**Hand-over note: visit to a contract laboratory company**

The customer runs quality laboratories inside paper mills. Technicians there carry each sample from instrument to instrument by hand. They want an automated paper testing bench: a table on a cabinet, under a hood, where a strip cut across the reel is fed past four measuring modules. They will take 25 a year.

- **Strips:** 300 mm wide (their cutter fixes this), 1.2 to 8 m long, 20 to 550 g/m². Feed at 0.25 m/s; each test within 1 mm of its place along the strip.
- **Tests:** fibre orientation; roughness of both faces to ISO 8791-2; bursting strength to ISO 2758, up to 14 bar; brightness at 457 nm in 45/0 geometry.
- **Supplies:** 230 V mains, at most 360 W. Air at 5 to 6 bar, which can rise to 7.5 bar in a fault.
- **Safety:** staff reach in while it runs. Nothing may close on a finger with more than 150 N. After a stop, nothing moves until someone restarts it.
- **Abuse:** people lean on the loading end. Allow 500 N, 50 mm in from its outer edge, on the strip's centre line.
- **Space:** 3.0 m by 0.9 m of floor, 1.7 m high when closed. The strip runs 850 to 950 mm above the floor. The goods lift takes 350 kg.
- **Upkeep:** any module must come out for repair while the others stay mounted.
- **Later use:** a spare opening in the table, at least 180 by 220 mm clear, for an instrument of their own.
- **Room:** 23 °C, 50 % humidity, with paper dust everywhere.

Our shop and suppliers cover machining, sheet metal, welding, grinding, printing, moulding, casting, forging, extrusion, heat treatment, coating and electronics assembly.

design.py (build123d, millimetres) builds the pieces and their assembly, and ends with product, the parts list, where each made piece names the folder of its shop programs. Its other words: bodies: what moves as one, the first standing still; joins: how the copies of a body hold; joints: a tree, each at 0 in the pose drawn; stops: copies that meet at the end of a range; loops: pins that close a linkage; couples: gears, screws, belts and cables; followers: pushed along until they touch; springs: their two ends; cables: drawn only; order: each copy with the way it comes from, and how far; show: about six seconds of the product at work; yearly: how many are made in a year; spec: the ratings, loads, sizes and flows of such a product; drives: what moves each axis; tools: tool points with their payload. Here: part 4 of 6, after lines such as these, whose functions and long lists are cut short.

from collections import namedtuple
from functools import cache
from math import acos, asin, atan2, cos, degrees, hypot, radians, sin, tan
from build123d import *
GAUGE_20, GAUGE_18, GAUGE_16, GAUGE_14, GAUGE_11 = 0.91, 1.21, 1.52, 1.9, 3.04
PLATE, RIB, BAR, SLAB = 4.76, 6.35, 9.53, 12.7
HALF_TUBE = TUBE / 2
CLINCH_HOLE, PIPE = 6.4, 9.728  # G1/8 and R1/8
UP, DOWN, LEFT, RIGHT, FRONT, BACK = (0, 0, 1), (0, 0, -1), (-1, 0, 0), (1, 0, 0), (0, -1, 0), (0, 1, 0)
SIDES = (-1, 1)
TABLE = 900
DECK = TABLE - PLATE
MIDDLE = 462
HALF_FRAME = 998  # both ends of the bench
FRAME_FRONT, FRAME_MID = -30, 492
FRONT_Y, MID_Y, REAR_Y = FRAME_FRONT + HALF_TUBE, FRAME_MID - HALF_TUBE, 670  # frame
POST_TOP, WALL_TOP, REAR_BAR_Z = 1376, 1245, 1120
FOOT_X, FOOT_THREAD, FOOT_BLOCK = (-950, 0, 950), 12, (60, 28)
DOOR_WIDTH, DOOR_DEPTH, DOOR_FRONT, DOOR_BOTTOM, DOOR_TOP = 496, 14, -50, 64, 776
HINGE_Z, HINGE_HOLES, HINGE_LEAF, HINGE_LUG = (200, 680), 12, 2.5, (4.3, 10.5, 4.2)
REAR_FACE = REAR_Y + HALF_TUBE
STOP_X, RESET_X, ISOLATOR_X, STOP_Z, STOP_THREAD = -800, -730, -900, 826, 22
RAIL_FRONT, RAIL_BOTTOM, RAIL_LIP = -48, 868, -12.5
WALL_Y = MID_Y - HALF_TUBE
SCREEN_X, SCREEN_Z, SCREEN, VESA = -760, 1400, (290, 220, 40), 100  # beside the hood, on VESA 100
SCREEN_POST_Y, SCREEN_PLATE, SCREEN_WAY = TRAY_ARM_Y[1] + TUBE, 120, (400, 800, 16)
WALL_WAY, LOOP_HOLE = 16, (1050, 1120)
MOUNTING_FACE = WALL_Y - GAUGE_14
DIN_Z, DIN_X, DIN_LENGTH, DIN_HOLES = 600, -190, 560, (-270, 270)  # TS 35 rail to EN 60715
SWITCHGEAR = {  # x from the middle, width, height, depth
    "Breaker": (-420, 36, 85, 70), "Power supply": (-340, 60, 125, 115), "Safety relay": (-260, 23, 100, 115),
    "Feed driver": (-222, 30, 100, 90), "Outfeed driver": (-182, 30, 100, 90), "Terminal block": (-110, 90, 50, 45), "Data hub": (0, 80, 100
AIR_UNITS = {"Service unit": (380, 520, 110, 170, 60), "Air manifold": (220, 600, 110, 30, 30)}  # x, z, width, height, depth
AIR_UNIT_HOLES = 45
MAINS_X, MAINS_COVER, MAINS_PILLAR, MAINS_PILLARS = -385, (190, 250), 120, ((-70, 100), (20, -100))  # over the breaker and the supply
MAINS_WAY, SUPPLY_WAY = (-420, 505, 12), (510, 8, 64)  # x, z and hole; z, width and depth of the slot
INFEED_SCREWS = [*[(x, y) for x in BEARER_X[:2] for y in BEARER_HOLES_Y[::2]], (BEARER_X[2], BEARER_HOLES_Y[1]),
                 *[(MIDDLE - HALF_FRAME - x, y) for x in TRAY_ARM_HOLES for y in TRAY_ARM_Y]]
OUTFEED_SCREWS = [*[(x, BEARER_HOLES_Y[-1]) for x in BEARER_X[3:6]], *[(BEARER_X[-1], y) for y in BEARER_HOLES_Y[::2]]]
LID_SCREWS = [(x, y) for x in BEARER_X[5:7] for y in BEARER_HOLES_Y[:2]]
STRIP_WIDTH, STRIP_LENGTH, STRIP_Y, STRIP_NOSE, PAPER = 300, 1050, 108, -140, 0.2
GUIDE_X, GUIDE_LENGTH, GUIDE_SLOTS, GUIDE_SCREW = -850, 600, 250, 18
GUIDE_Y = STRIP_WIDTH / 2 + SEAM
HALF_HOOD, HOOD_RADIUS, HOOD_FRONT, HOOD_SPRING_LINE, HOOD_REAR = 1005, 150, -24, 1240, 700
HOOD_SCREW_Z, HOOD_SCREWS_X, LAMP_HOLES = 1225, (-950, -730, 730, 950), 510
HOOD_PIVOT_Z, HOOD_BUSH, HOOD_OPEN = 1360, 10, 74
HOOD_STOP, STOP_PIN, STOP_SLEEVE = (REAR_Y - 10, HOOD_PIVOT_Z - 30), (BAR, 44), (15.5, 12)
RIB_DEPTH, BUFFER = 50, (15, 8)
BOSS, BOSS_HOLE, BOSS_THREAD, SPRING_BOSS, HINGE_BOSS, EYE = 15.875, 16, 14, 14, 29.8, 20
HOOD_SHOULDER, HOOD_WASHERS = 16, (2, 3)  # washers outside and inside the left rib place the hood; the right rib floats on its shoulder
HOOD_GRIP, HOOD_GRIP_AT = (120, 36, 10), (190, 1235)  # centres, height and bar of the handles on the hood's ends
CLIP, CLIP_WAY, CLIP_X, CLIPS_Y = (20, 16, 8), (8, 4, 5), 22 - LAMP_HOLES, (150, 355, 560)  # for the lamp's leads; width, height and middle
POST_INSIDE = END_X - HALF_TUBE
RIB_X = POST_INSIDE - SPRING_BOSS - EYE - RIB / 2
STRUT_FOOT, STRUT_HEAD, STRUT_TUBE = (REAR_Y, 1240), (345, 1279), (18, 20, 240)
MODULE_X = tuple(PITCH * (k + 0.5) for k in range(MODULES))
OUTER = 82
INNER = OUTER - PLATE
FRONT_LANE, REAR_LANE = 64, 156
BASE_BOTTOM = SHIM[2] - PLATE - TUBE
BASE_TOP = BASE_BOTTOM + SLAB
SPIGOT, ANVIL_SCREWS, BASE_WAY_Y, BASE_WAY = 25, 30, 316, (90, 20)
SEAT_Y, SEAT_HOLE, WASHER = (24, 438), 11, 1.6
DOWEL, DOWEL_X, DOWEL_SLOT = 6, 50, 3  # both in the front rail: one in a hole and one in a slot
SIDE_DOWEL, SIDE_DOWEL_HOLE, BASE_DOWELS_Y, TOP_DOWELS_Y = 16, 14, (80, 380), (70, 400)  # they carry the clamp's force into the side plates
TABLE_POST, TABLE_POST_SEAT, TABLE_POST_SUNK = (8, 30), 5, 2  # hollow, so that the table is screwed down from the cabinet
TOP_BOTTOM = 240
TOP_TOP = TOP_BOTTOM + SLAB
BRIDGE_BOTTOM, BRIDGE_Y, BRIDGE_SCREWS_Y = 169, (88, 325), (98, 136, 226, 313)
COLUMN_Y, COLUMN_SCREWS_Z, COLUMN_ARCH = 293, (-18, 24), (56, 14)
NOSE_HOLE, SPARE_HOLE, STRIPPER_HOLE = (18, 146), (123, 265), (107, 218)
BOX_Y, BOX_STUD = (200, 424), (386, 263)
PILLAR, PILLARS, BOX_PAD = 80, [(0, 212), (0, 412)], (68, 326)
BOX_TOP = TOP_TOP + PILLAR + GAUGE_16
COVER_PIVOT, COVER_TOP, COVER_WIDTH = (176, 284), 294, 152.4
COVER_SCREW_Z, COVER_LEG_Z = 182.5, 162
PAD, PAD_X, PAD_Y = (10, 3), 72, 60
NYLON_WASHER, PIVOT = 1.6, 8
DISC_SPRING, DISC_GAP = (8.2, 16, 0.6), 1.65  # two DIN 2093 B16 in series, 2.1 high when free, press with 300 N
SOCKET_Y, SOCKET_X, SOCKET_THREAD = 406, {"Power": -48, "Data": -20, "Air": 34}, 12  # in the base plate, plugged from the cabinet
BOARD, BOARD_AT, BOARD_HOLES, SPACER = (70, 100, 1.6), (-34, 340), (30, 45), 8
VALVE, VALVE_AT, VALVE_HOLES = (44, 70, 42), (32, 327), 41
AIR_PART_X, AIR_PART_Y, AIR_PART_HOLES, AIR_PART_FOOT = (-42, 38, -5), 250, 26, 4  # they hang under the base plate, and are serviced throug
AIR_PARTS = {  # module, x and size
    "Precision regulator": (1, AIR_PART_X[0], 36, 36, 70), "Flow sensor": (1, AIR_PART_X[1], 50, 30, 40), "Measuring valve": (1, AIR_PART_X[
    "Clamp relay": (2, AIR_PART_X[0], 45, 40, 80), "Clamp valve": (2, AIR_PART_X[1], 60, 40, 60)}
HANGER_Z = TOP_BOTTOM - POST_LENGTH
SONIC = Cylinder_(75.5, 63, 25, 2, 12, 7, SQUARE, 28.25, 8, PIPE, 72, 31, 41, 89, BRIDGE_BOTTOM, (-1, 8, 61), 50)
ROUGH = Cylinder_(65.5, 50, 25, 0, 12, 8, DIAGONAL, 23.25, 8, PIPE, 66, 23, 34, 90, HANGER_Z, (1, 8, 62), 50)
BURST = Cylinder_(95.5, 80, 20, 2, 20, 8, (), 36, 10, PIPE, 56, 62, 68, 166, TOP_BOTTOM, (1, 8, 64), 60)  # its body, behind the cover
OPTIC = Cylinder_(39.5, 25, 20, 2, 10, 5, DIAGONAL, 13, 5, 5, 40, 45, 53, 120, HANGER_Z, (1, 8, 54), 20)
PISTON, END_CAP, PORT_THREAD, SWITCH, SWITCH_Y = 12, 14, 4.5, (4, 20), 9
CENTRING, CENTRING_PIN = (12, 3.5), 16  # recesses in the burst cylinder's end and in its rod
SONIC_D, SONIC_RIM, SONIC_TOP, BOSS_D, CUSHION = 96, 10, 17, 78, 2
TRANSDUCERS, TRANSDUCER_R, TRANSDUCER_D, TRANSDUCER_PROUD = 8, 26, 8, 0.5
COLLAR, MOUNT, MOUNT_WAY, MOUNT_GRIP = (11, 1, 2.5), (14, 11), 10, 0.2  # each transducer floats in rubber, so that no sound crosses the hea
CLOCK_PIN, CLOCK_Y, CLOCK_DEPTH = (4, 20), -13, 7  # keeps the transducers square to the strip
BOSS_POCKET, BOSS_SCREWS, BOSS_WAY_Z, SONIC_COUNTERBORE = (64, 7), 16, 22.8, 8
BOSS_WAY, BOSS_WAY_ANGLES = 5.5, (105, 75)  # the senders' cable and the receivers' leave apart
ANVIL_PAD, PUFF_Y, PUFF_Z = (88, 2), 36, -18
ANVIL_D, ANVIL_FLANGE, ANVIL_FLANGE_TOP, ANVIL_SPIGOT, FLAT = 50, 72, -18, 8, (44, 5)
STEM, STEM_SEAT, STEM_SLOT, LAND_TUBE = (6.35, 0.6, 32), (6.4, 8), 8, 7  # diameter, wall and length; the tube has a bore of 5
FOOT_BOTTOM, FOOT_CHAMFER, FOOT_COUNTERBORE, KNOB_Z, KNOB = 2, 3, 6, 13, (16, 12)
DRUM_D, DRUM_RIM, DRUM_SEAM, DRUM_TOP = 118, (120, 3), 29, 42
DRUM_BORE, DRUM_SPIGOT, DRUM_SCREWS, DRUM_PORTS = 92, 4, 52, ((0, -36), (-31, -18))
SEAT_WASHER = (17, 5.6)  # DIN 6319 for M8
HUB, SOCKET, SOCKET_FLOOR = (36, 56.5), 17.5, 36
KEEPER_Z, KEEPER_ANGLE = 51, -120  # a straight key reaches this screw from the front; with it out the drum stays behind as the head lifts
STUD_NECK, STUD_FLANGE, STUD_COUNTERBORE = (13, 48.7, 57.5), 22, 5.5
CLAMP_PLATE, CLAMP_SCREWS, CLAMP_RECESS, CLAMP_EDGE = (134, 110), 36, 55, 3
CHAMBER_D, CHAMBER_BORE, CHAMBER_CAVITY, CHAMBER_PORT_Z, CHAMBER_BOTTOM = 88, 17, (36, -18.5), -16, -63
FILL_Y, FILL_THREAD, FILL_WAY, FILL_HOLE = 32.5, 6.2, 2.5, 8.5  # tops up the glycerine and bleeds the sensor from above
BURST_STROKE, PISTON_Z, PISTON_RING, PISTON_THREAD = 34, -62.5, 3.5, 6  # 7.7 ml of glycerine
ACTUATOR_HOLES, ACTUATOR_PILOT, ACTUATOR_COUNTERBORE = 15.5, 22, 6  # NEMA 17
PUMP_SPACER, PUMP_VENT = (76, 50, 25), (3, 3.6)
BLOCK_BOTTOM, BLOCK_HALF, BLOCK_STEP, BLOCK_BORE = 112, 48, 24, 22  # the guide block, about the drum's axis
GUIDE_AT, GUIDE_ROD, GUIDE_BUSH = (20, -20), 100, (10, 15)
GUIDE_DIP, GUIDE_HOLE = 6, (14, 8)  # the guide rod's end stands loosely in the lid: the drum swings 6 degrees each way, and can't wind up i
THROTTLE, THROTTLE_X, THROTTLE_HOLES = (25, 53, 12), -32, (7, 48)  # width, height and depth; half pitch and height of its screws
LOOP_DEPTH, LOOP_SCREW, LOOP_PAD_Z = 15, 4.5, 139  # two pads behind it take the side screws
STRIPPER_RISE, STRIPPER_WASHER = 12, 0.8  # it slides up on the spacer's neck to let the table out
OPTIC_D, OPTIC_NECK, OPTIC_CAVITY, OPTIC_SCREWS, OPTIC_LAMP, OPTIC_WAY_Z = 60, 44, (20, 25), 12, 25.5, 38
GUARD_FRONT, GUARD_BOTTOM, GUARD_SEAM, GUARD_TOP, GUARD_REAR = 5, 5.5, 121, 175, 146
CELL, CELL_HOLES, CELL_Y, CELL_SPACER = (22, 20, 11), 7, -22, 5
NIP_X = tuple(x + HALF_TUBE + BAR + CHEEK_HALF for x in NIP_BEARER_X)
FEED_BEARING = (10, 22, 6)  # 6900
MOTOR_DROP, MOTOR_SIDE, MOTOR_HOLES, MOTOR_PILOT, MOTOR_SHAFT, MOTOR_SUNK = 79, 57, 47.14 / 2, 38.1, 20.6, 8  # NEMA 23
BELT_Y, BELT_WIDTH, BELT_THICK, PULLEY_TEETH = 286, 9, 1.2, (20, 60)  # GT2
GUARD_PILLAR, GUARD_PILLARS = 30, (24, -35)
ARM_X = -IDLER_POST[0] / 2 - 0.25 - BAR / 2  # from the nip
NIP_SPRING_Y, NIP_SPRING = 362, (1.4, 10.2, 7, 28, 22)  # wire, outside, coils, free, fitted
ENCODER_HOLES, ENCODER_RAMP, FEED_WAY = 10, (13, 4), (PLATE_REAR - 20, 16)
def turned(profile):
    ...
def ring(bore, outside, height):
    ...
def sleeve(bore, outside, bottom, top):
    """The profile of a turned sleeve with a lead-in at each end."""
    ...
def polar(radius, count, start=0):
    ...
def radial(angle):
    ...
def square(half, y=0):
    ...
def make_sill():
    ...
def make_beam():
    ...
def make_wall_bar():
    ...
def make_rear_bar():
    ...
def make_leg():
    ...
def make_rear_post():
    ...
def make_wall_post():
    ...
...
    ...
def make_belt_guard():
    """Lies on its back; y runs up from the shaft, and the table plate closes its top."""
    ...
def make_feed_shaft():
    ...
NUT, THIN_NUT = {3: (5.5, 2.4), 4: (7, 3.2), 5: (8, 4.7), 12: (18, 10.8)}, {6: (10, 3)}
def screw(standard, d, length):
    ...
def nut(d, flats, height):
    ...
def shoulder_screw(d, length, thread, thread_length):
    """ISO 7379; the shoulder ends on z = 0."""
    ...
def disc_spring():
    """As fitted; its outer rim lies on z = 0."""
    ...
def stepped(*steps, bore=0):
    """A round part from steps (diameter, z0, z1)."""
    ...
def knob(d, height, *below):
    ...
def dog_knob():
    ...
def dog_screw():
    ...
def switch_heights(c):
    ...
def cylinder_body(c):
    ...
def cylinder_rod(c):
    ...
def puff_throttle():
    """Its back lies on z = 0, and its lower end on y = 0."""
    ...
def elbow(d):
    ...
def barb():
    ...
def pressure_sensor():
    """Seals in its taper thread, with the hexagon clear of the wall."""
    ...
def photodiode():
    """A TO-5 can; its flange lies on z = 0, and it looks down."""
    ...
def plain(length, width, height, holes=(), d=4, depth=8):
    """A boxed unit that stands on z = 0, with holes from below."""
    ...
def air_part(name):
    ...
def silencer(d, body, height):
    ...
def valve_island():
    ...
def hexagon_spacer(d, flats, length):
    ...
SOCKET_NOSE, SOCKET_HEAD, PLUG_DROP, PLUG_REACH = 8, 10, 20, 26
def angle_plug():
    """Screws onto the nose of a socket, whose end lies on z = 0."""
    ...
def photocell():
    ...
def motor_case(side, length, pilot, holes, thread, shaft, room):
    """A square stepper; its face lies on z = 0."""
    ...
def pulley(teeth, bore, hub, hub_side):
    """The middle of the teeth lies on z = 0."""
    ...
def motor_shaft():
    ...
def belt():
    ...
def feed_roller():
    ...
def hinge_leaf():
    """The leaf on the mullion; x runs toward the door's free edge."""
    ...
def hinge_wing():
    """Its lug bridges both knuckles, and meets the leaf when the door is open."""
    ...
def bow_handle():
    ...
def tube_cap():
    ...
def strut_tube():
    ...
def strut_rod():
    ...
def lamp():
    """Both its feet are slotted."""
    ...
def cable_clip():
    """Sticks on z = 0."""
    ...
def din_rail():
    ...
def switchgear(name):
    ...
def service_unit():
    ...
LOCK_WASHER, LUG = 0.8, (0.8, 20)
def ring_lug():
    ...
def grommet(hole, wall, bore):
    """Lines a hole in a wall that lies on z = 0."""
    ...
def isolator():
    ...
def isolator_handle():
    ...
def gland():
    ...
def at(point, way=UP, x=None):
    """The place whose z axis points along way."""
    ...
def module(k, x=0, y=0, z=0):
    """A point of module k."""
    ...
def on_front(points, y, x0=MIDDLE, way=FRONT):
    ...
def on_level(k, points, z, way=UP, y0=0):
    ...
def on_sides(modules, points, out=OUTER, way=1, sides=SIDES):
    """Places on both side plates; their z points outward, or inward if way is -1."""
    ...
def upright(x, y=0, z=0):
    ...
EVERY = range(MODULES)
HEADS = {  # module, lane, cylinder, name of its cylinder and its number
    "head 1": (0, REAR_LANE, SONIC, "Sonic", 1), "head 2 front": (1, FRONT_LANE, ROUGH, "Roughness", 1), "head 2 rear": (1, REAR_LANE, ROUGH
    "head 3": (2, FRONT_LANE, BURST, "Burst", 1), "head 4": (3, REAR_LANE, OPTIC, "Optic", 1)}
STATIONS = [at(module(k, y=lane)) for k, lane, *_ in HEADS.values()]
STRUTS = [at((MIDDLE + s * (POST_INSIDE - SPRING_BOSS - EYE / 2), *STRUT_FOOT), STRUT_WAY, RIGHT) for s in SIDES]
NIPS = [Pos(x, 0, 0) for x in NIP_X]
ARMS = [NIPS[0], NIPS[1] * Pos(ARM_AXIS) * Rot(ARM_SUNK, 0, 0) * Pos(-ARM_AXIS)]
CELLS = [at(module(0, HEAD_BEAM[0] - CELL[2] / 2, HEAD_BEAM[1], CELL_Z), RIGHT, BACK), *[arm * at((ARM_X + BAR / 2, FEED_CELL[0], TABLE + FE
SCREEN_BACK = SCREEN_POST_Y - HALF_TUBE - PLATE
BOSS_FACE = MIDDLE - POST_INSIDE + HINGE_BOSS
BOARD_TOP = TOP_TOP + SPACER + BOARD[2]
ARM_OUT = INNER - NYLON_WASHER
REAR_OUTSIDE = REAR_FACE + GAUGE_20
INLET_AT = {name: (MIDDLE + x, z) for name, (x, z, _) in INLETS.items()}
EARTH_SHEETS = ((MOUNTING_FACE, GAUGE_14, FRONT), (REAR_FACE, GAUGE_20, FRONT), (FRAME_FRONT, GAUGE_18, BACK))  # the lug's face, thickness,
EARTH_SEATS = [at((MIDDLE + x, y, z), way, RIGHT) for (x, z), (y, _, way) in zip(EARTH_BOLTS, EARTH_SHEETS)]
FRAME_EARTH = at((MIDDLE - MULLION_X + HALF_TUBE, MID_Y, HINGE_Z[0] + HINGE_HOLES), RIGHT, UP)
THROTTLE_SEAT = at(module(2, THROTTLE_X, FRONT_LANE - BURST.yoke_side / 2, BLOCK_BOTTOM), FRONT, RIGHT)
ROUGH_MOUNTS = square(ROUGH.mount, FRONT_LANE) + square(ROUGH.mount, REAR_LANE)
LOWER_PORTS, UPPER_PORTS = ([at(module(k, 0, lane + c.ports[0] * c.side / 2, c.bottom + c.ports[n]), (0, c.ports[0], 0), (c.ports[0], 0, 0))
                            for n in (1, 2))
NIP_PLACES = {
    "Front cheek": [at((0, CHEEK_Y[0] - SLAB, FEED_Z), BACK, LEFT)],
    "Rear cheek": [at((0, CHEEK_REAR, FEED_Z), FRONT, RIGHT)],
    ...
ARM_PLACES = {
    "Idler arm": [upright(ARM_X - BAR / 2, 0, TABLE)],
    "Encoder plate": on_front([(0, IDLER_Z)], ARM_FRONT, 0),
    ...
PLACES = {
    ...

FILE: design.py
    "Panel bolt": on_front([(DIN_X + x, DIN_Z) for x in DIN_HOLES], MOUNTING_FACE - 1),
    "Panel nut": on_front([(DIN_X + x, DIN_Z) for x in DIN_HOLES], WALL_Y, way=BACK),
    "Earth stud": [p * at((0, 0, -thickness), DOWN) for p, (_, thickness, _) in zip(EARTH_SEATS, EARTH_SHEETS)],
    **{name: [p * Pos(0, 0, under) for p in EARTH_SEATS + [FRAME_EARTH] * (name != "Earth nut")]
       for name, under in (("Earth lock washer", 0), ("Earth lug", LOCK_WASHER), ("Earth nut", LOCK_WASHER + LUG[0]))},
    "Frame earth screw": [FRAME_EARTH * Pos(0, 0, LOCK_WASHER + LUG[0])],
    **{name: on_front([(x, DIN_Z)], MOUNTING_FACE) for name, (x, *_) in SWITCHGEAR.items()},
    **{name: on_front([(x, z)], MOUNTING_FACE) for name, (x, z, *_) in AIR_UNITS.items()},
    "Air unit screw": on_front(AIR_UNIT_SCREWS, WALL_Y, way=BACK),
    "Mains grommet": on_front([MAINS_WAY[:2]], WALL_Y),
    "Mains pillar": on_front(MAINS_SCREWS, MOUNTING_FACE),
    "Pillar nut": on_front(MAINS_SCREWS, WALL_Y, way=BACK),
    "Mains cover": on_front([(MAINS_X, DIN_Z)], MOUNTING_FACE - MAINS_PILLAR - GAUGE_20, way=BACK),
    "Mains cover screw": on_front(MAINS_SCREWS, MOUNTING_FACE - MAINS_PILLAR - GAUGE_20),
    "Mains gland": on_front([INLET_AT["gland"]], REAR_OUTSIDE, 0, BACK),
    "Gland nut": on_front([INLET_AT["gland"]], REAR_FACE, 0),
    "Air inlet": on_front([INLET_AT["air"]], REAR_OUTSIDE, 0, BACK),
    "Air inlet nut": on_front([INLET_AT["air"]], REAR_FACE, 0),
    "Isolator": [at(ISOLATOR_AT + (MIDDLE, 0, 0) - STOP_WAY * GAUGE_18, STOP_WAY, RIGHT)],
    "Isolator handle": [at(ISOLATOR_AT + (MIDDLE, 0, 0), STOP_WAY, RIGHT)],
    "Stop button": [at(STOP_AT + (MIDDLE, 0, 0), STOP_WAY, RIGHT)],
    "Reset button": [at(RESET_AT + (MIDDLE, 0, 0), STOP_WAY, RIGHT)],
    **{f"{name} button nut": [at(point + (MIDDLE, 0, 0) - STOP_WAY * GAUGE_18, -STOP_WAY, RIGHT)] for name, point in (("Stop", STOP_AT), ("Reset", RESET_AT))},
    "Panel computer": on_front([(0, SCREEN_Z)], SCREEN_BACK, SCREEN_X),
    "Computer screw": on_front(square(VESA / 2, SCREEN_Z), SCREEN_BACK + PLATE, SCREEN_X, BACK),
    # table
    **{name: [Pos(0, 0, DECK)] for name in ("Infeed plate", "Back strip", "Measuring table", "Outfeed plate", "Bay lid")},
    "Table grommet": [Pos(NIP_X[0], FEED_WAY[0], DECK)],
    "Wall grommet": [*on_front([LOOP_HOLE], WALL_Y, 0), upright(MIDDLE - HALF_FRAME - GAUGE_18, *SCREEN_WAY[:2])],
    "Table screw": [Pos(x, y, TABLE) for x, y in INFEED_SCREWS + OUTFEED_SCREWS + LID_SCREWS],
    "Table post": [Pos(x, y, TABLE + BASE_TOP - TABLE_POST_SEAT) for x, y in POSTS],
    "Table post screw": [at((x, y, TABLE + BASE_BOTTOM + TABLE_POST_SUNK), DOWN) for x, y in POSTS],
    "Strip fence": [Pos(0, 0, TABLE)],
    "Fence lip": [Pos(0, 0, TABLE + PLATE)],
    "Fence screw": [Pos(x, y, TABLE + PLATE + GAUGE_18) for x, y in FENCE_SCREWS],
    "Strip guide": [at((GUIDE_X, STRIP_Y + s * GUIDE_Y, TABLE), UP, (s, 0, 0)) for s in SIDES],
    "Thumb screw": [Pos(x, y, TABLE + GAUGE_16) for x, y in THUMB_SCREWS],
    "Paper strip": [Pos(STRIP_NOSE - STRIP_LENGTH / 2, STRIP_Y, TABLE)],
    # hood
    "Hood skin": [Pos(MIDDLE, 0, 0)],
    "Hood rib": [upright(MIDDLE + x - RIB / 2) for x in (-RIB_X, 0, RIB_X)],
    "Hood end": [upright(MIDDLE - HALF_HOOD), upright(MIDDLE + HALF_HOOD - GAUGE_14)],
    "Hood rail": [Pos(MIDDLE, 0, 0)],
    "Hood rail screw": on_front([(x, HOOD_SCREW_Z) for x in HOOD_SCREWS_X], HOOD_INSIDE_Y, way=BACK),
    "Lamp": on_front([(0, HOOD_SCREW_Z)], HOOD_INSIDE_Y, way=BACK),
    "Lamp screw": on_front([(s * LAMP_HOLES, HOOD_SCREW_Z) for s in SIDES], HOOD_INSIDE_Y + 2, way=BACK),
    "Cable clip": [*[at((MIDDLE + CLIP_X, y, HOOD_INSIDE_Z), DOWN, RIGHT) for y in CLIPS_Y], *on_front([(CLIP_X, REAR_BAR_Z)], REAR_Y - HALF_TUBE)],
    "Hood bush": [at((MIDDLE + s * (RIB_X + RIB / 2), REAR_Y, HOOD_PIVOT_Z), (s, 0, 0)) for s in SIDES],
    "Hood pivot": [at((MIDDLE + s * (POST_INSIDE - HINGE_BOSS), REAR_Y, HOOD_PIVOT_Z), (-s, 0, 0)) for s in SIDES],
    "Hood washer": [at((x + way * k * NYLON_WASHER, REAR_Y, HOOD_PIVOT_Z), (way, 0, 0))
                    for x, way, count in zip((BOSS_FACE, BOSS_FACE + HOOD_SHOULDER), (1, -1), HOOD_WASHERS) for k in range(count)],
    "Hood handle": [at((MIDDLE + s * HALF_HOOD, *HOOD_GRIP_AT), (s, 0, 0), BACK) for s in SIDES],
    "Hood handle screw": [at((MIDDLE + s * (HALF_HOOD - GAUGE_14), y, z), (-s, 0, 0)) for s in SIDES for y, z in HOOD_GRIP_SCREWS],
    "Hood buffer": [Pos(MIDDLE + s * RIB_X, MID_Y, WALL_TOP) for s in SIDES],
    "Gas spring": STRUTS,
    "Gas spring rod": STRUTS,
    "Spring foot pin": [at((MIDDLE + s * (POST_INSIDE - SPRING_BOSS), *STRUT_FOOT), (-s, 0, 0)) for s in SIDES],
    "Spring head pin": [at((MIDDLE + s * (RIB_X + RIB / 2), *STRUT_HEAD), (s, 0, 0)) for s in SIDES],
    "Spring pin nut": [at((MIDDLE + s * (RIB_X - RIB / 2), *STRUT_HEAD), (-s, 0, 0)) for s in SIDES],
    # module frames
    "Side plate": [upright(x - OUTER, 0, TABLE) for x in MODULE_X],
    "Right side plate": [upright(x + INNER, 0, TABLE) for x in MODULE_X],
    "Base plate": [at(module(k, z=BASE_BOTTOM)) for k in EVERY],
    "Top plate": [at(module(k, z=TOP_BOTTOM)) for k in EVERY if k != 2],
    "Burst top plate": [at(module(2, z=TOP_BOTTOM))],
    "Side dowel": on_sides(EVERY, BASE_DOWELS + TOP_DOWELS, OUTER, -1),
    **{name: [at(module(k, y=COLUMN_Y + SLAB / 2), FRONT, RIGHT) for k in modules] for name, modules in (("Column plate", EVERY[:1]), ("Column bar", EVERY[1:]))},
    "Bridge": [at(module(0, z=BRIDGE_BOTTOM))],
    **{name: on_sides(EVERY, BASE_SIDE_SCREWS + COLUMN_SIDE_SCREWS + TOP_SIDE_SCREWS, sides=[s]) + on_sides([0], BRIDGE_SIDE_SCREWS, sides=[s])
       for s, name in zip(SIDES, ("Side screw", "Right side screw"))},
    "Pale board box": [at(module(0, y=sum(BOX_Y) / 2, z=BOX_TOP), DOWN, LEFT)],
    "Board box": [at(module(k, y=sum(BOX_Y) / 2, z=BOX_TOP), DOWN, LEFT) for k in EVERY[1:]],
    "Box pillar": [p for k in EVERY for p in on_level(k, PILLARS, TOP_TOP)],
    "Box screw": [p for k in EVERY for p in on_level(k, PILLARS, BOX_TOP)],
    "Side stud": on_sides(EVERY, [BOX_STUD], sides=[-1]) + on_sides([3], BRIDGE_SIDE_SCREWS[:2], sides=[-1]),
    "Right side stud": on_sides(EVERY, [BOX_STUD], sides=[1]),
    "Stud nut": on_sides(EVERY, [BOX_STUD], INNER, -1) + on_sides([3], BRIDGE_SIDE_SCREWS[:2], INNER, -1, [-1]),
    "Controller board": [at(module(k, *BOARD_AT, TOP_TOP + SPACER)) for k in EVERY],
    "Board spacer": [p for k in EVERY for p in on_level(k, BOARD_SCREWS, TOP_TOP)],
    "Board screw": [p for k in EVERY for p in on_level(k, BOARD_SCREWS, BOARD_TOP)],
    "Valve island": [at(module(k, *VALVE_AT, TOP_TOP)) for k in EVERY],
    "Valve screw": [p for k in EVERY for p in on_level(k, VALVE_SCREWS, TOP_TOP + 4)],
    **{f"{kind} socket": [at(module(k, x, SOCKET_Y, BASE_TOP)) for k in EVERY] for kind, x in SOCKET_X.items()},
    **{f"{kind} plug": [at(module(k, x, SOCKET_Y, BASE_BOTTOM - SOCKET_NOSE)) for k in EVERY] for kind, x in SOCKET_X.items()},
    # covers
    "Cover skin": [at(module(k)) for k in EVERY],
    "Cover arm": [upright(MODULE_X[k] + x, 0, TABLE) for k in EVERY for x in (-ARM_OUT, ARM_OUT - GAUGE_14)],
    "Cover screw": [at(module(k, 0, COVER_FACE, COVER_SCREW_Z), FRONT) for k in EVERY],
    "Cover nut": [at(module(k, 0, COVER_FACE + GAUGE_18, COVER_SCREW_Z), BACK) for k in EVERY],
    "Pivot nut": on_sides(EVERY, [COVER_PIVOT], INNER, -1),
    "Pivot washer": on_sides(EVERY, [COVER_PIVOT], INNER, -1),
    "Friction washer": on_sides(EVERY, [COVER_PIVOT], ARM_OUT - GAUGE_14, -1) + on_sides(EVERY, [COVER_PIVOT], ARM_OUT - GAUGE_14 - DISC_GAP),
    **{name: on_sides(EVERY, [COVER_PIVOT], sides=[s]) for s, name in zip(SIDES, ("Pivot screw", "Right pivot screw"))},
    "Rest pad": [p for k in EVERY for p in on_level(k, [(s * PAD_X, PAD_Y) for s in SIDES], TOP_TOP, DOWN)],
    "Stop pad": [at(module(k, s * BOX_PAD[0], BOX_Y[0], BOX_PAD[1]), BACK) for k in EVERY for s in SIDES],
    # cylinders
    **{f"{kind} {part}": [p for p, head in zip(STATIONS, HEADS.values()) if head[3] == kind] for kind in ("Sonic", "Roughness", "Burst", "Optic") for part in ("cylinder", "rod")},
    "Hanger post": on_level(1, ROUGH_MOUNTS, HANGER_Z),
    "Hanger screw": on_level(1, ROUGH_MOUNTS, TOP_TOP),
    "Optic post": on_level(3, square(OPTIC.mount, REAR_LANE), HANGER_Z),
    "Optic post screw": on_level(3, square(OPTIC.mount, REAR_LANE), TOP_TOP),
    "Cylinder screw": on_level(0, square(SONIC.mount, REAR_LANE), BRIDGE_BOTTOM + SLAB),
    "Burst cylinder screw": on_level(2, square(BURST.mount, FRONT_LANE), TOP_TOP),
    "Port elbow": LOWER_PORTS[:4] + UPPER_PORTS[:4],
    "Optic elbow": LOWER_PORTS[4:] + UPPER_PORTS[4:],
    "Head switch": [at(module(k, c.side / 2 - SWITCH[0], lane + s * SWITCH_Y, z), RIGHT, UP) for k, lane, c, *_ in HEADS.values() for s, z in zip(SIDES, switch_heights(c))],
    "Anvil shim": [station * Pos(0, 0, BASE_TOP) for station in STATIONS],
    "Anvil screw": [p for k, lane, c, *_ in HEADS.values() if c is not BURST for p in on_level(k, [(s * ANVIL_SCREWS, lane) for s in SIDES], BASE_BOTTOM, DOWN)],
    # module 1
    **{name: STATIONS[:1] for name in ("Sonic anvil", "Sonic head", "Head boss")},
    "Anvil pad": [STATIONS[0] * Pos(0, 0, -ANVIL_PAD[1])],
    "Head cushion": [STATIONS[0] * Pos(0, 0, SONIC_TOP)],
    "Transducer": on_level(0, polar(TRANSDUCER_R, TRANSDUCERS), 0, y0=REAR_LANE),
    "Transducer mount": on_level(0, polar(TRANSDUCER_R, TRANSDUCERS), COLLAR[2], y0=REAR_LANE),
    "Clock pin": [STATIONS[0] * Pos(0, CLOCK_Y, SONIC_TOP - CLOCK_DEPTH)],
    "Boss grommet": [at(module(0, 0, REAR_LANE, BOSS_WAY_Z) + way * BOSS_D / 2, way) for way in map(radial, BOSS_WAY_ANGLES)],
    "Boss screw": on_level(0, [(s * BOSS_SCREWS, REAR_LANE) for s in SIDES], BOSS_FLOOR, DOWN),
    "Sonic head screw": on_level(0, [(0, REAR_LANE)], SONIC_SCREW_Z, DOWN),
    "Photocell": CELLS,
    "Photocell screw": [p * Pos(s * CELL_HOLES, 0, CELL[2]) for p in CELLS[1:] for s in SIDES],
    "Cell spacer": [CELLS[0] * Pos(s * CELL_HOLES, 0, -CELL_SPACER) for s in SIDES],
    "Head cell screw": [CELLS[0] * Pos(s * CELL_HOLES, 0, CELL[2]) for s in SIDES],
    "Barb": [at(module(0, 0, REAR_LANE + SONIC_D / 2, PUFF_Z), BACK)],
    # module 2
    "Flat anvil": [STATIONS[1], STATIONS[4]],
    "Glass flat": [STATIONS[1] * Pos(0, 0, -FLAT[1])],
    "Land anvil": STATIONS[2:3],
    "Land weight": STATIONS[1:2],
    "Flat weight": STATIONS[2:3],
    "Air stem": [at(module(1, STEM_X, FRONT_LANE, STEM_Z), RIGHT), at(module(1, 0, REAR_LANE, ANVIL_END + STEM_SEAT[1]), DOWN)],
    "Foot": STATIONS[1:3],
    "Foot screw": [p for lane in (FRONT_LANE, REAR_LANE) for p in on_level(1, FOOT_SCREWS, FOOT_BOTTOM + FOOT_COUNTERBORE, DOWN, lane)],
    "Foot knob": [at(module(1, 0, lane - ROUGH.yoke_side / 2, KNOB_Z), FRONT) for lane in (FRONT_LANE, REAR_LANE)],
    **{name: [at(module(k, x, AIR_PART_Y, BASE_BOTTOM), DOWN, RIGHT)] for name, (k, x, *_) in AIR_PARTS.items()},
    "Air part screw": [p for k, x, *_ in AIR_PARTS.values() for p in on_level(k, [hole for hole in AIR_PART_SCREWS if hole[0] == x], BASE_BOTTOM - AIR_PART_FOOT, DOWN)],
    # module 3
    **{name: STATIONS[3:4] for name in ("Drum", "Drum lid", "Drum stud", "Guide block", "Burst chamber")},
    "Guide block screw": on_level(2, BLOCK_SCREWS, BURST.bottom - SLAB, DOWN, FRONT_LANE),
    "Guide bush": on_level(2, [GUIDE_AT], BLOCK_BOTTOM, DOWN, FRONT_LANE),
    "Guide rod": on_level(2, [GUIDE_AT], DRUM_TOP - GUIDE_DIP, y0=FRONT_LANE),
    "Yoke": [STATIONS[3] * Pos(0, 0, BURST.yoke_z)],
    "Puff throttle": [THROTTLE_SEAT],
    "Throttle screw": [THROTTLE_SEAT * Pos(x, y, THROTTLE[2]) for x, y in THROTTLE_SCREWS],
    "Seat washer": [STATIONS[3] * Pos(0, 0, SOCKET_FLOOR)],
    "Keeper screw": [at(module(2, 0, FRONT_LANE, KEEPER_Z) + radial(KEEPER_ANGLE) * HUB_R, radial(KEEPER_ANGLE))],
    "Centring pin": [STATIONS[3] * Pos(0, 0, TOP_TOP - CENTRING_PIN)],
    "Clamp switch": [at(module(2, SWITCH[0] - BURST.side / 2, FRONT_LANE + s * SWITCH_Y, switch_heights(BURST)[0]), LEFT, UP) for s in SIDES],
    "Stud screw": on_level(2, [(0, FRONT_LANE)], STUD_BOTTOM + STUD_COUNTERBORE, DOWN),
    "Lid screw": on_level(2, polar(DRUM_SCREWS, 4, 45), DRUM_TOP - LID_COUNTERBORE, y0=FRONT_LANE),
    "Puff elbow": [STATIONS[3] * Pos(*DRUM_PORTS[0], DRUM_TOP)],
    "Silencer": [STATIONS[3] * Pos(*DRUM_PORTS[1], DRUM_TOP)],
    "Diaphragm": [STATIONS[3] * Pos(0, 0, DIAPHRAGM_Z)],
    "Clamp plate": [STATIONS[3] * Pos(0, 0, -PLATE)],
    "Clamp screw": on_level(2, polar(CLAMP_SCREWS, 4, 45), 0, y0=FRONT_LANE),
    "Burst piston": [STATIONS[3] * Pos(0, 0, PISTON_Z)],
    "Piston seal": [STATIONS[3] * Pos(0, 0, PISTON_Z + PISTON_RING)],
    **{name: [STATIONS[3] * Pos(0, 0, BASE_BOTTOM - PUMP_SPACER[2])] for name in ("Pump spacer", "Burst actuator")},
    "Actuator rod": [STATIONS[3] * Pos(0, 0, PISTON_Z)],
    "Actuator screw": on_level(2, square(ACTUATOR_HOLES, FRONT_LANE), BASE_BOTTOM - ACTUATOR_COUNTERBORE),
    "Pump screw": on_level(2, [(s * ANVIL_SCREWS, FRONT_LANE) for s in SIDES], BASE_BOTTOM - PUMP_SPACER[2], DOWN),
    "Pressure sensor": [at(module(2, 0, FRONT_LANE + CHAMBER_D / 2, CHAMBER_PORT_Z), BACK)],
    "Fill plug": [STATIONS[3] * Pos(0, FILL_Y, -PLATE)],
    "Loop frame": [at(module(2, 0, NOSE_HOLE[0] + LOOP_SCREW), FRONT, RIGHT)],
    "Loop spacer": on_sides([2], [NOSE_HOLE], INNER, -1),
    **{name: on_sides([2], [NOSE_HOLE], sides=[s]) for s, name in zip(SIDES, ("Loop screw", "Right loop screw"))},
    "Stripper": [upright(MODULE_X[2] - INNER, 0, TABLE)],
    "Stripper washer": on_sides([2], [STRIPPER_HOLE], INNER - GAUGE_11, -1, [-1]),

    "Stripper screw": on_sides([2], [STRIPPER_HOLE], INNER - GAUGE_11 - STRIPPER_WASHER, -1, [-1]),
    # these only fill the holes that carry the loop frame in module 3
    **{name: on_sides([0, 1], [NOSE_HOLE], sides=[s]) for s, name in zip(SIDES, ("Nose screw", "Right nose screw"))},
    "Nose nut": on_sides([0, 1], [NOSE_HOLE], INNER, -1),
    # module 4
    "Optic head": STATIONS[4:],
    "White tile": [STATIONS[4] * Pos(0, 0, -FLAT[1])],
    "Optic screw": on_level(3, OPTIC_HOLES, OPTIC_COUNTERBORE, DOWN, REAR_LANE),
    "Photodiode": [STATIONS[4] * Pos(0, 0, HEAD_DIODE_Z), at(module(3, 0, REAR_LANE, ANVIL_DIODE_Z), DOWN)],
    "Optic lamp": [at(module(3, s * OPTIC_LAMP, REAR_LANE, OPTIC_LAMP), (-s, 0, -1)) * Pos(0, 0, -1) for s in SIDES],
    "Guard": [at(module(3))],
    "Guard panel": [at(module(3, y=GUARD_FRONT), FRONT, RIGHT)],
    "Guard nut": on_sides([3], BRIDGE_SIDE_SCREWS[:2], INNER - GAUGE_18, -1, [1]),
    "Guard screw": on_sides([3], BRIDGE_SIDE_SCREWS[:2], sides=[1]),
    # feed
    **{name: [nip * place for nip in NIPS for place in places] for name, places in NIP_PLACES.items()},
    **{name: [arm * place for arm in ARMS for place in places] for name, places in ARM_PLACES.items()},
    "Spring seat": [p for nip, arm in zip(NIPS, ARMS) for p in (nip * Pos(ARM_X, NIP_SPRING_Y, TABLE), arm * at((ARM_X, NIP_SPRING_Y, TABLE + NIP_SPRING[4]), DOWN))],
}
INTO_FRAME = {  # what screws into the frame's tubes, and the thickness that it clamps
    "Module rail screw": SLAB, "Bracket screw": BAR, "Floor screw": GAUGE_16, "Duct screw": GAUGE_20, "End panel screw": GAUGE_18, "Rear panel screw": GAUGE_20, "Wall screw": GAUGE_18,
    "Skirting screw": GAUGE_18 + GAUGE_16, "Fascia screw": GAUGE_18, "Front rail screw": FRAME_FRONT - RAIL_FRONT, "Hinge screw": HINGE_LEAF, "Mounting screw": GAUGE_14, "Hood buffer": 0,
    "Frame earth screw": LOCK_WASHER + LUG[0]}
PLACES["Rivet nut"] = [place * Pos(0, 0, -clamped) for name, clamped in INTO_FRAME.items() for place in PLACES[name]]
PLACES["Table rivet nut"] = [place * Pos(0, 0, -PLATE) for place in PLACES["Table screw"]]

# Screws in the heads, the pump and the feed, and all shoulder screws, are set with medium thread locker
SCREWS = {
    **{name: ("ISO7380", 5, 12) for name in ("Floor screw", "End panel screw", "Rear panel screw", "Wall screw", "Fascia screw", "Hinge screw", "Mounting screw", "Earth stud",
                                             "Frame earth screw", "Pivot screw", "Duct screw", "Hood handle screw")},
    **{name: ("ISO7380", 5, 10) for name in ("Panel bolt", "Air unit screw", "Side stud", "Nose screw")},
    **{name: ("ISO10642", 5, 10) for name in ("Right side stud", "Right nose screw", "Guard screw")},
    **{name: ("ISO7380", 5, 16) for name in ("Skirting screw", "Side screw")},
    **{name: ("ISO7380", 4, 8) for name in ("Hood rail screw", "Box screw", "Mains cover screw", "Belt guard screw", "Nip guard screw")},
    **{name: ("ISO7380", 3, 6) for name in ("Handle screw", "Board screw", "Cover screw")},
    **{name: ("ISO7380", 3, 20) for name in ("Photocell screw", "Head cell screw", "Throttle screw")},
    **{name: ("ISO4762", 10, 25) for name in ("Burst cylinder screw", "Guide block screw")},
    "Module rail screw": ("ISO4762", 5, 25), "Module screw": ("ISO4762", 8, 25), "Front rail screw": ("ISO10642", 5, 30), "Table screw": ("ISO10642", 4, 16),
    "Lamp screw": ("ISO7380", 4, 10), "Valve screw": ("ISO4762", 4, 12), "Hanger screw": ("ISO4762", 8, 80), "Optic post screw": ("ISO4762", 5, 80),
    "Cylinder screw": ("ISO4762", 8, 25), "Anvil screw": ("ISO4762", 5, 20), "Boss screw": ("ISO4762", 5, 12), "Sonic head screw": ("ISO4762", 5, 30),
    "Foot screw": ("ISO4762", 5, 25), "Air part screw": ("ISO4762", 4, 12), "Stud screw": ("ISO4762", 5, 40),
    "Lid screw": ("ISO4762", 4, 16), "Clamp screw": ("ISO10642", 4, 12), "Actuator screw": ("ISO4762", 3, 25), "Loop screw": ("ISO7380", 5, 25),
    "Right loop screw": ("ISO10642", 5, 25), "Optic screw": ("ISO4762", 4, 45), "Cheek screw": ("ISO10642", 4, 20), "Shaft set screw": ("ISO4026", 4, 6),
    "Motor set screw": ("ISO4026", 4, 5), "Idler set screw": ("ISO4026", 3, 5), "Motor screw": ("ISO4762", 4, 12), "Post screw": ("ISO4762", 5, 25),
    "Spring seat": ("ISO4762", 4, 6), "Encoder plate screw": ("ISO7380", 4, 10), "Encoder screw": ("ISO7380", 3, 8), "Computer screw": ("ISO7380", 4, 12),
    "Table post screw": ("ISO4762", 4, 40), "Fence screw": ("ISO7380", 3, 10), "Bracket screw": ("ISO4762", 5, 20), "Pump screw": ("ISO4762", 5, 45),
    "Right side screw": ("ISO10642", 5, 16), "Right pivot screw": ("ISO10642", 5, 12), "Stripper screw": ("ISO4017", 4, 8)}


def each(name, shape=None):
    """The copies of a piece; screws are drawn from their list."""
    shape = screw(*SCREWS[name]) if shape is None else shape
    return [place * shape for place in PLACES[name]]


if __name__ == "__main__":
    assembly = Compound(children=[
        *each("Sill", make_sill()),  # Sill
        *each("Floor bearer", make_floor_bearer()),  # Floor bearer
        *each("Foot block", make_foot_block()),  # Foot block
        *each("Leg", make_leg()),  # Leg
        *each("Rear post", make_rear_post()),  # Rear post
        *each("Beam", make_beam()),  # Beam
        *each("Table bearer", make_table_bearer()),  # Table bearer
        *each("Tray arm", make_tray_arm()),  # Tray arm
        *each("Screen post", make_screen_post()),  # Screen post
        *each("Screen plate", make_screen_plate()),  # Screen plate
        *each("Tube cap", tube_cap()),  # Tube cap
        *each("Rear link", make_rear_link()),  # Rear link
        *each("Wall post", make_wall_post()),  # Wall post
        *each("Wall bar", make_wall_bar()),  # Wall bar
        *each("Rear bar", make_rear_bar()),  # Rear bar
        *each("Spring boss", make_spring_boss()),  # Spring boss
        *each("Hinge boss", make_hinge_boss()),  # Hinge boss
        *each("Stop pin", make_stop_pin()),  # Stop pin
        *each("Stop sleeve", ring(STOP_PIN[0] + 0.05, *STOP_SLEEVE)),  # Stop sleeve
        *each("Levelling foot", stepped((50, 0, 12), (18, 12, 22), (FOOT_THREAD, 22, 76))),  # Levelling foot
        *each("Foot nut", nut(FOOT_THREAD, *NUT[FOOT_THREAD])),  # Foot nut
        *each("Module rail", make_module_rail()),  # Module rail
        *each("Module rail screw"),  # Module rail screw
        *each("Dowel", turned(sleeve(0, DOWEL, 0, 20))),  # Dowel
        *each("Module shim", make_module_shim()),  # Module shim
        *each("Module washer", ring(8.4, 16, WASHER)),  # Module washer
        *each("Module screw"),  # Module screw
        *each("Cabinet floor", make_cabinet_floor()),  # Cabinet floor
        *each("Duct floor", make_duct_floor()),  # Duct floor
        *each("Floor screw"),  # Floor screw
        *each("Duct screw"),  # Duct screw
        *each("Tray end panel", make_tray_end_panel()),  # Tray end panel
        *each("End panel", make_end_panel()),  # End panel
        *each("End panel screw"),  # End panel screw
        *each("Rear panel", make_rear_panel()),  # Rear panel
        *each("Rear panel screw"),  # Rear panel screw
        *each("Rear wall", make_rear_wall()),  # Rear wall
        *each("Wall screw"),  # Wall screw
        *each("Skirting", make_skirting()),  # Skirting
        *each("Skirting screw"),  # Skirting screw
        *each("Fascia", make_fascia()),  # Fascia
        *each("Fascia screw"),  # Fascia screw
        *each("Front rail", make_front_rail()),  # Front rail
        *each("Front rail screw"),  # Front rail screw
        *each("Door", make_door()),  # Door
        *each("Door handle", make_door_handle()),  # Door handle
        *each("Handle screw"),  # Handle screw
        *each("Handle nut", nut(3, *NUT[3])),  # Handle nut
        *each("Hinge leaf", hinge_leaf()),  # Hinge leaf
        *each("Hinge wing", hinge_wing()),  # Hinge wing
        *each("Hinge screw"),  # Hinge screw
        *each("Door catch", stepped((5, -8, 0), (20, 0, FRAME_FRONT - DOOR_FRONT - 2 * GAUGE_18))),  # Door catch
        *each("Catch nut", nut(5, *NUT[5])),  # Catch nut
        *each("Mounting plate", make_mounting_plate()),  # Mounting plate
        *each("Mounting screw"),  # Mounting screw
        *each("Top-hat rail", din_rail()),  # Top-hat rail
        *each("Panel bolt"),  # Panel bolt
        *each("Panel nut", nut(5, *NUT[5])),  # Panel nut
        *each("Earth stud"),  # Earth stud
        *each("Earth lock washer", ring(5.3, 10, LOCK_WASHER)),  # Earth lock washer
        *each("Earth lug", ring_lug()),  # Earth lug
        *each("Earth nut", nut(5, *NUT[5])),  # Earth nut
        *each("Frame earth screw"),  # Frame earth screw
        *each("Breaker", switchgear("Breaker")),  # Breaker
        *each("Power supply", switchgear("Power supply")),  # Power supply
        *each("Safety relay", switchgear("Safety relay")),  # Safety relay
        *each("Feed driver", switchgear("Feed driver")),  # Feed driver
        *each("Outfeed driver", switchgear("Outfeed driver")),  # Outfeed driver
        *each("Terminal block", switchgear("Terminal block")),  # Terminal block
        *each("Data hub", switchgear("Data hub")),  # Data hub
        *each("Service unit", service_unit()),  # Service unit
        *each("Air manifold", plain(*AIR_UNITS["Air manifold"][2:], [(s * AIR_UNIT_HOLES, 0) for s in SIDES], 5, 10)),  # Air manifold
        *each("Air unit screw"),  # Air unit screw
        *each("Mains grommet", grommet(MAINS_WAY[2], GAUGE_14, 7.5)),  # Mains grommet
        *each("Mains pillar", hexagon_spacer(4, 7, MAINS_PILLAR)),  # Mains pillar
        *each("Pillar nut", nut(4, *NUT[4])),  # Pillar nut
        *each("Mains cover", make_mains_cover()),  # Mains cover
        *each("Mains cover screw"),  # Mains cover screw
        *each("Mains gland", gland()),  # Mains gland
        *each("Gland nut", nut(16, 22, 5)),  # Gland nut
        *each("Air inlet", stepped((14, -24, 0), (20, 0, 14), bore=8)),  # Air inlet
        *each("Air inlet nut", nut(14, 17, 4)),  # Air inlet nut
        *each("Isolator", isolator()),  # Isolator
        *each("Isolator handle", isolator_handle()),  # Isolator handle
        *each("Stop button", knob(40, 30, (STOP_THREAD, -45, 0), (30, 0, 8), (18, 8, 18))),  # Stop button
        *each("Stop button nut", nut(STOP_THREAD, 27, 6)),  # Stop button nut
        *each("Reset button", knob(22, 12, (STOP_THREAD, -45, 0), (30, 0, 8))),  # Reset button
        *each("Reset button nut", nut(STOP_THREAD, 27, 6)),  # Reset button nut
        *each("Panel computer", plain(*SCREEN, square(VESA / 2))),  # Panel computer
        *each("Computer screw"),  # Computer screw
        *each("Infeed plate", make_infeed_plate()),  # Infeed plate
        *each("Back strip", make_back_strip()),  # Back strip
        *each("Measuring table", make_measuring_table()),  # Measuring table
        *each("Outfeed plate", make_outfeed_plate()),  # Outfeed plate
        *each("Bay lid", make_bay_lid()),  # Bay lid
        *each("Table grommet", grommet(FEED_WAY[1], PLATE, 11)),  # Table grommet
        *each("Wall grommet", grommet(WALL_WAY, GAUGE_18, 12)),  # Wall grommet
        *each("Table screw"),  # Table screw
        *each("Table post", ring(4.3, TABLE_POST[0] - 0.05, TABLE_POST[1])),  # Table post
        *each("Table post screw"),  # Table post screw
        *each("Strip fence", make_strip_fence()),  # Strip fence
        *each("Fence lip", make_fence_lip()),  # Fence lip
        *each("Fence screw"),  # Fence screw
        *each("Strip guide", make_strip_guide()),  # Strip guide
        *each("Thumb screw", knob(20, 11.5, (5, -8, 0), (10, 0, 7.5))),  # Thumb screw
        *each("Paper strip", plain(STRIP_LENGTH, STRIP_WIDTH, PAPER)),  # Paper strip
        *each("Hood skin", make_hood_skin()),  # Hood skin
        *each("Hood rib", make_hood_rib()),  # Hood rib
        *each("Hood end", make_hood_end()),  # Hood end
        *each("Hood rail", make_hood_rail()),  # Hood rail
        *each("Hood rail screw"),  # Hood rail screw
        *each("Lamp", lamp()),  # Lamp
        *each("Lamp screw"),  # Lamp screw
        *each("Cable clip", cable_clip()),  # Cable clip
        *each("Hood bush", stepped((HOOD_BUSH + 0.05, -6, 0), (15, 0, 0.9), bore=8.05)),  # Hood bush
        *each("Hood pivot", shoulder_screw(8, HOOD_SHOULDER, 6, 11)),  # Hood pivot
        *each("Hood washer", ring(8.4, 16, NYLON_WASHER)),  # Hood washer
        *each("Hood handle", bow_handle()),  # Hood handle
        *each("Hood handle screw"),  # Hood handle screw
        *each("Hood buffer", stepped((5, -12, 0), (BUFFER[0], 0, BUFFER[1]))),  # Hood buffer
        *each("Gas spring", strut_tube()),  # Gas spring
        *each("Gas spring rod", strut_rod()),  # Gas spring rod
        *each("Spring foot pin", shoulder_screw(8, EYE, 6, 11)),  # Spring foot pin
        *each("Spring head pin", shoulder_screw(8, EYE, 6, 11)),  # Spring head pin
        *each("Spring pin nut", nut(6, *THIN_NUT[6])),  # Spring pin nut
        *each("Side plate", make_side_plate()),  # Side plate
        *each("Right side plate", make_right_side_plate()),  # Right side plate
        *each("Base plate", make_base_plate()),  # Base plate
        *each("Top plate", make_top_plate()),  # Top plate
        *each("Burst top plate", make_burst_top_plate()),  # Burst top plate
        *each("Side dowel", turned(sleeve(0, DOWEL, 0, SIDE_DOWEL))),  # Side dowel
        *each("Column plate", make_column_plate()),  # Column plate
        *each("Column bar", make_column_bar()),  # Column bar
        *each("Bridge", make_bridge()),  # Bridge
        *each("Side screw"),  # Side screw
        *each("Right side screw"),  # Right side screw
        *each("Pale board box", make_board_box()),  # Pale board box
        *each("Board box", make_board_box()),  # Board box
        *each("Box pillar", hexagon_spacer(4, 7, PILLAR)),  # Box pillar
        *each("Box screw"),  # Box screw
        *each("Side stud"),  # Side stud
        *each("Right side stud"),  # Right side stud
        *each("Stud nut", nut(5, *NUT[5])),  # Stud nut
        *each("Controller board", make_controller_board()),  # Controller board
        *each("Board spacer", hexagon_spacer(3, 5.5, SPACER)),  # Board spacer
        *each("Board screw"),  # Board screw
        *each("Valve island", valve_island()),  # Valve island
        *each("Valve screw"),  # Valve screw
        *each("Power socket", stepped((SOCKET_THREAD, -SLAB - SOCKET_NOSE, 0), (16, 0, SOCKET_HEAD))),  # Power socket
        *each("Data socket", stepped((SOCKET_THREAD, -SLAB - SOCKET_NOSE, 0), (16, 0, SOCKET_HEAD))),  # Data socket
        *each("Air socket", stepped((SOCKET_THREAD, -SLAB - SOCKET_NOSE, 0), (16, 0, SOCKET_HEAD))),  # Air socket
        *each("Power plug", angle_plug()),  # Power plug
        *each("Data plug", angle_plug()),  # Data plug
        *each("Air plug", angle_plug()),  # Air plug
        *each("Cover skin", make_cover_skin()),  # Cover skin
        *each("Cover arm", make_cover_arm()),  # Cover arm
        *each("Cover screw"),  # Cover screw
        *each("Cover nut", nut(3, *NUT[3])),  # Cover nut
        *each("Pivot nut", make_pivot_nut()),  # Pivot nut
        *each("Pivot washer", ring(8.4, 16, NYLON_WASHER)),  # Pivot washer
        *each("Friction washer", disc_spring()),  # Friction washer
        *each("Pivot screw"),  # Pivot screw
        *each("Right pivot screw"),  # Right pivot screw
        *each("Rest pad", stepped((PAD[0], -PAD[1], 0))),  # Rest pad
        *each("Stop pad", stepped((PAD[0], -PAD[1], 0))),  # Stop pad
        *each("Sonic cylinder", cylinder_body(SONIC)),  # Sonic cylinder
        *each("Sonic rod", cylinder_rod(SONIC)),  # Sonic rod
        *each("Roughness cylinder", cylinder_body(ROUGH)),  # Roughness cylinder
        *each("Roughness rod", cylinder_rod(ROUGH)),  # Roughness rod
        *each("Burst cylinder", cylinder_body(BURST)),  # Burst cylinder
        *each("Burst rod", cylinder_rod(BURST)),  # Burst rod
        *each("Optic cylinder", cylinder_body(OPTIC)),  # Optic cylinder
        *each("Optic rod", cylinder_rod(OPTIC)),  # Optic rod
        *each("Hanger post", make_hanger_post()),  # Hanger post
        *each("Hanger screw"),  # Hanger screw
        *each("Optic post", make_optic_post()),  # Optic post
        *each("Optic post screw"),  # Optic post screw
        *each("Cylinder screw"),  # Cylinder screw
        *each("Burst cylinder screw"),  # Burst cylinder screw
        *each("Port elbow", elbow(PIPE)),  # Port elbow
        *each("Optic elbow", elbow(5)),  # Optic elbow
        *each("Head switch", plain(SWITCH[1], SWITCH[0], SWITCH[0])),  # Head switch
        *each("Anvil shim", make_anvil_shim()),  # Anvil shim
        *each("Anvil screw"),  # Anvil screw
        *each("Sonic anvil", make_sonic_anvil()),  # Sonic anvil
        *each("Sonic head", make_sonic_head()),  # Sonic head
        *each("Head boss", make_head_boss()),  # Head boss
        *each("Anvil pad", make_anvil_pad()),  # Anvil pad
        *each("Head cushion", make_head_cushion()),  # Head cushion
        *each("Transducer", stepped((TRANSDUCER_D, 0, COLLAR[1]), COLLAR, (TRANSDUCER_D, COLLAR[2], SONIC_TOP))),  # Transducer
        *each("Transducer mount", ring(TRANSDUCER_D - MOUNT_GRIP, MOUNT[0] + MOUNT_GRIP, MOUNT[1])),  # Transducer mount
        *each("Clock pin", turned(sleeve(0, CLOCK_PIN[0], 0, CLOCK_PIN[1]))),  # Clock pin
        *each("Boss grommet", stepped((BOSS_WAY, -7, 0), (7, 0, 2), bore=3.6)),  # Boss grommet
        *each("Boss screw"),  # Boss screw
        *each("Sonic head screw"),  # Sonic head screw
        *each("Photocell", photocell()),  # Photocell
        *each("Photocell screw"),  # Photocell screw
        *each("Cell spacer", ring(3.2, 6, CELL_SPACER)),  # Cell spacer
        *each("Head cell screw"),  # Head cell screw
        *each("Barb", barb()),  # Barb
        *each("Flat anvil", make_flat_anvil()),  # Flat anvil
        *each("Glass flat", stepped((FLAT[0], 0, FLAT[1]))),  # Glass flat
        *each("Land anvil", make_land_anvil()),  # Land anvil
        *each("Land weight", make_land_weight()),  # Land weight
        *each("Flat weight", make_flat_weight()),  # Flat weight
        *each("Air stem", make_air_stem()),  # Air stem
        *each("Foot", make_foot()),  # Foot
        *each("Foot screw"),  # Foot screw
        *each("Foot knob", dog_knob()),  # Foot knob
        *each("Precision regulator", air_part("Precision regulator")),  # Precision regulator
        *each("Flow sensor", air_part("Flow sensor")),  # Flow sensor
        *each("Measuring valve", air_part("Measuring valve")),  # Measuring valve
        *each("Clamp relay", air_part("Clamp relay")),  # Clamp relay
        *each("Clamp valve", air_part("Clamp valve")),  # Clamp valve
        *each("Air part screw"),  # Air part screw
        *each("Drum", make_drum()),  # Drum
        *each("Drum lid", make_drum_lid()),  # Drum lid
        *each("Drum stud", make_drum_stud()),  # Drum stud
        *each("Guide block", make_guide_block()),  # Guide block
        *each("Guide block screw"),  # Guide block screw
        *each("Guide bush", stepped((GUIDE_BUSH[0] + 0.05, -GUIDE_BUSH[1], 0), (15, 0, 1), bore=BURST.guide + 0.08)),  # Guide bush
        *each("Guide rod", turned(sleeve(0, BURST.guide, 0, GUIDE_ROD))),  # Guide rod
        *each("Yoke", make_yoke()),  # Yoke
        *each("Puff throttle", puff_throttle()),  # Puff throttle
        *each("Throttle screw"),  # Throttle screw
        *each("Burst chamber", make_burst_chamber()),  # Burst chamber
        *each("Seat washer", ring(8.4, *SEAT_WASHER)),  # Seat washer
        *each("Keeper screw", dog_screw()),  # Keeper screw
        *each("Centring pin", turned(sleeve(0, CENTRING[0], 0, CENTRING_PIN))),  # Centring pin
        *each("Clamp switch", plain(SWITCH[1], SWITCH[0], SWITCH[0])),  # Clamp switch
        *each("Stud screw"),  # Stud screw
        *each("Lid screw"),  # Lid screw
        *each("Puff elbow", elbow(5)),  # Puff elbow
        *each("Silencer", silencer(5, 9, 13)),  # Silencer
        *each("Diaphragm", make_diaphragm()),  # Diaphragm
        *each("Clamp plate", make_clamp_plate()),  # Clamp plate
        *each("Clamp screw"),  # Clamp screw
        *each("Burst piston", make_burst_piston()),  # Burst piston
        *each("Piston seal", Torus(7.75, 0.75)),  # Piston seal
        *each("Pump spacer", make_pump_spacer()),  # Pump spacer
        *each("Burst actuator", motor_case(42, 95, ACTUATOR_PILOT, ACTUATOR_HOLES, 3, 8, 62)),  # Burst actuator
        *each("Actuator rod", stepped((8, -65, 0), (4, 0, 5))),  # Actuator rod
        *each("Actuator screw"),  # Actuator screw
        *each("Pump screw"),  # Pump screw
        *each("Pressure sensor", pressure_sensor()),  # Pressure sensor
        *each("Fill plug", screw("ISO7380", 4, 5)),  # Fill plug
        *each("Loop frame", make_loop_frame()),  # Loop frame
        *each("Loop spacer", make_loop_spacer()),  # Loop spacer
        *each("Loop screw"),  # Loop screw
        *each("Right loop screw"),  # Right loop screw
        *each("Stripper", make_stripper()),  # Stripper
        *each("Stripper screw"),  # Stripper screw
        *each("Stripper washer", ring(4.3, 9, STRIPPER_WASHER)),  # Stripper washer
        *each("Nose screw"),  # Nose screw
        *each("Right nose screw"),  # Right nose screw
        *each("Nose nut", nut(5, *NUT[5])),  # Nose nut
        *each("Optic head", make_optic_head()),  # Optic head
        *each("White tile", stepped((FLAT[0], 0, FLAT[1]))),  # White tile
        *each("Optic screw"),  # Optic screw
        *each("Photodiode", photodiode()),  # Photodiode
        *each("Optic lamp", stepped((3, -4, 0), (5.8, 0, 1), (5, 1, 7), (3.5, 7, 8.6))),  # Optic lamp
        *each("Guard", make_guard()),  # Guard
        *each("Guard panel", make_guard_panel()),  # Guard panel
        *each("Guard nut", stepped((CLINCH_HOLE, -0.9, 0), (8.7, 0, 2), bore=5)),  # Guard nut
        *each("Guard screw"),  # Guard screw
        *each("Front cheek", make_front_cheek()),  # Front cheek
        *each("Rear cheek", make_rear_cheek()),  # Rear cheek
        *each("Nip bracket", make_nip_bracket()),  # Nip bracket
        *each("Cheek screw"),  # Cheek screw
        *each("Bracket screw"),  # Bracket screw
        *each("Bearing outer ring", ring(13.9, *FEED_BEARING[1:])),  # Bearing outer ring
        *each("Bearing inner ring", ring(FEED_BEARING[0], 13.8, FEED_BEARING[2])),  # Bearing inner ring
        *each("Feed shaft", make_feed_shaft()),  # Feed shaft
        *each("Feed roller", feed_roller()),  # Feed roller
        *each("Roller pulley", pulley(PULLEY_TEETH[1], FEED_BEARING[0], 22, 1)),  # Roller pulley
        *each("Belt", belt()),  # Belt
        *each("Shaft set screw"),  # Shaft set screw
        *each("Feed motor", motor_case(MOTOR_SIDE, 56, MOTOR_PILOT, MOTOR_HOLES, 4, 6.35, 42)),  # Feed motor
        *each("Feed motor shaft", motor_shaft()),  # Feed motor shaft
        *each("Motor pulley", pulley(PULLEY_TEETH[0], 6.35, 16, -1)),  # Motor pulley
        *each("Motor set screw"),  # Motor set screw
        *each("Motor screw"),  # Motor screw
        *each("Guard pillar", hexagon_spacer(4, 7, GUARD_PILLAR)),  # Guard pillar
        *each("Belt guard", make_belt_guard()),  # Belt guard
        *each("Belt guard screw"),  # Belt guard screw
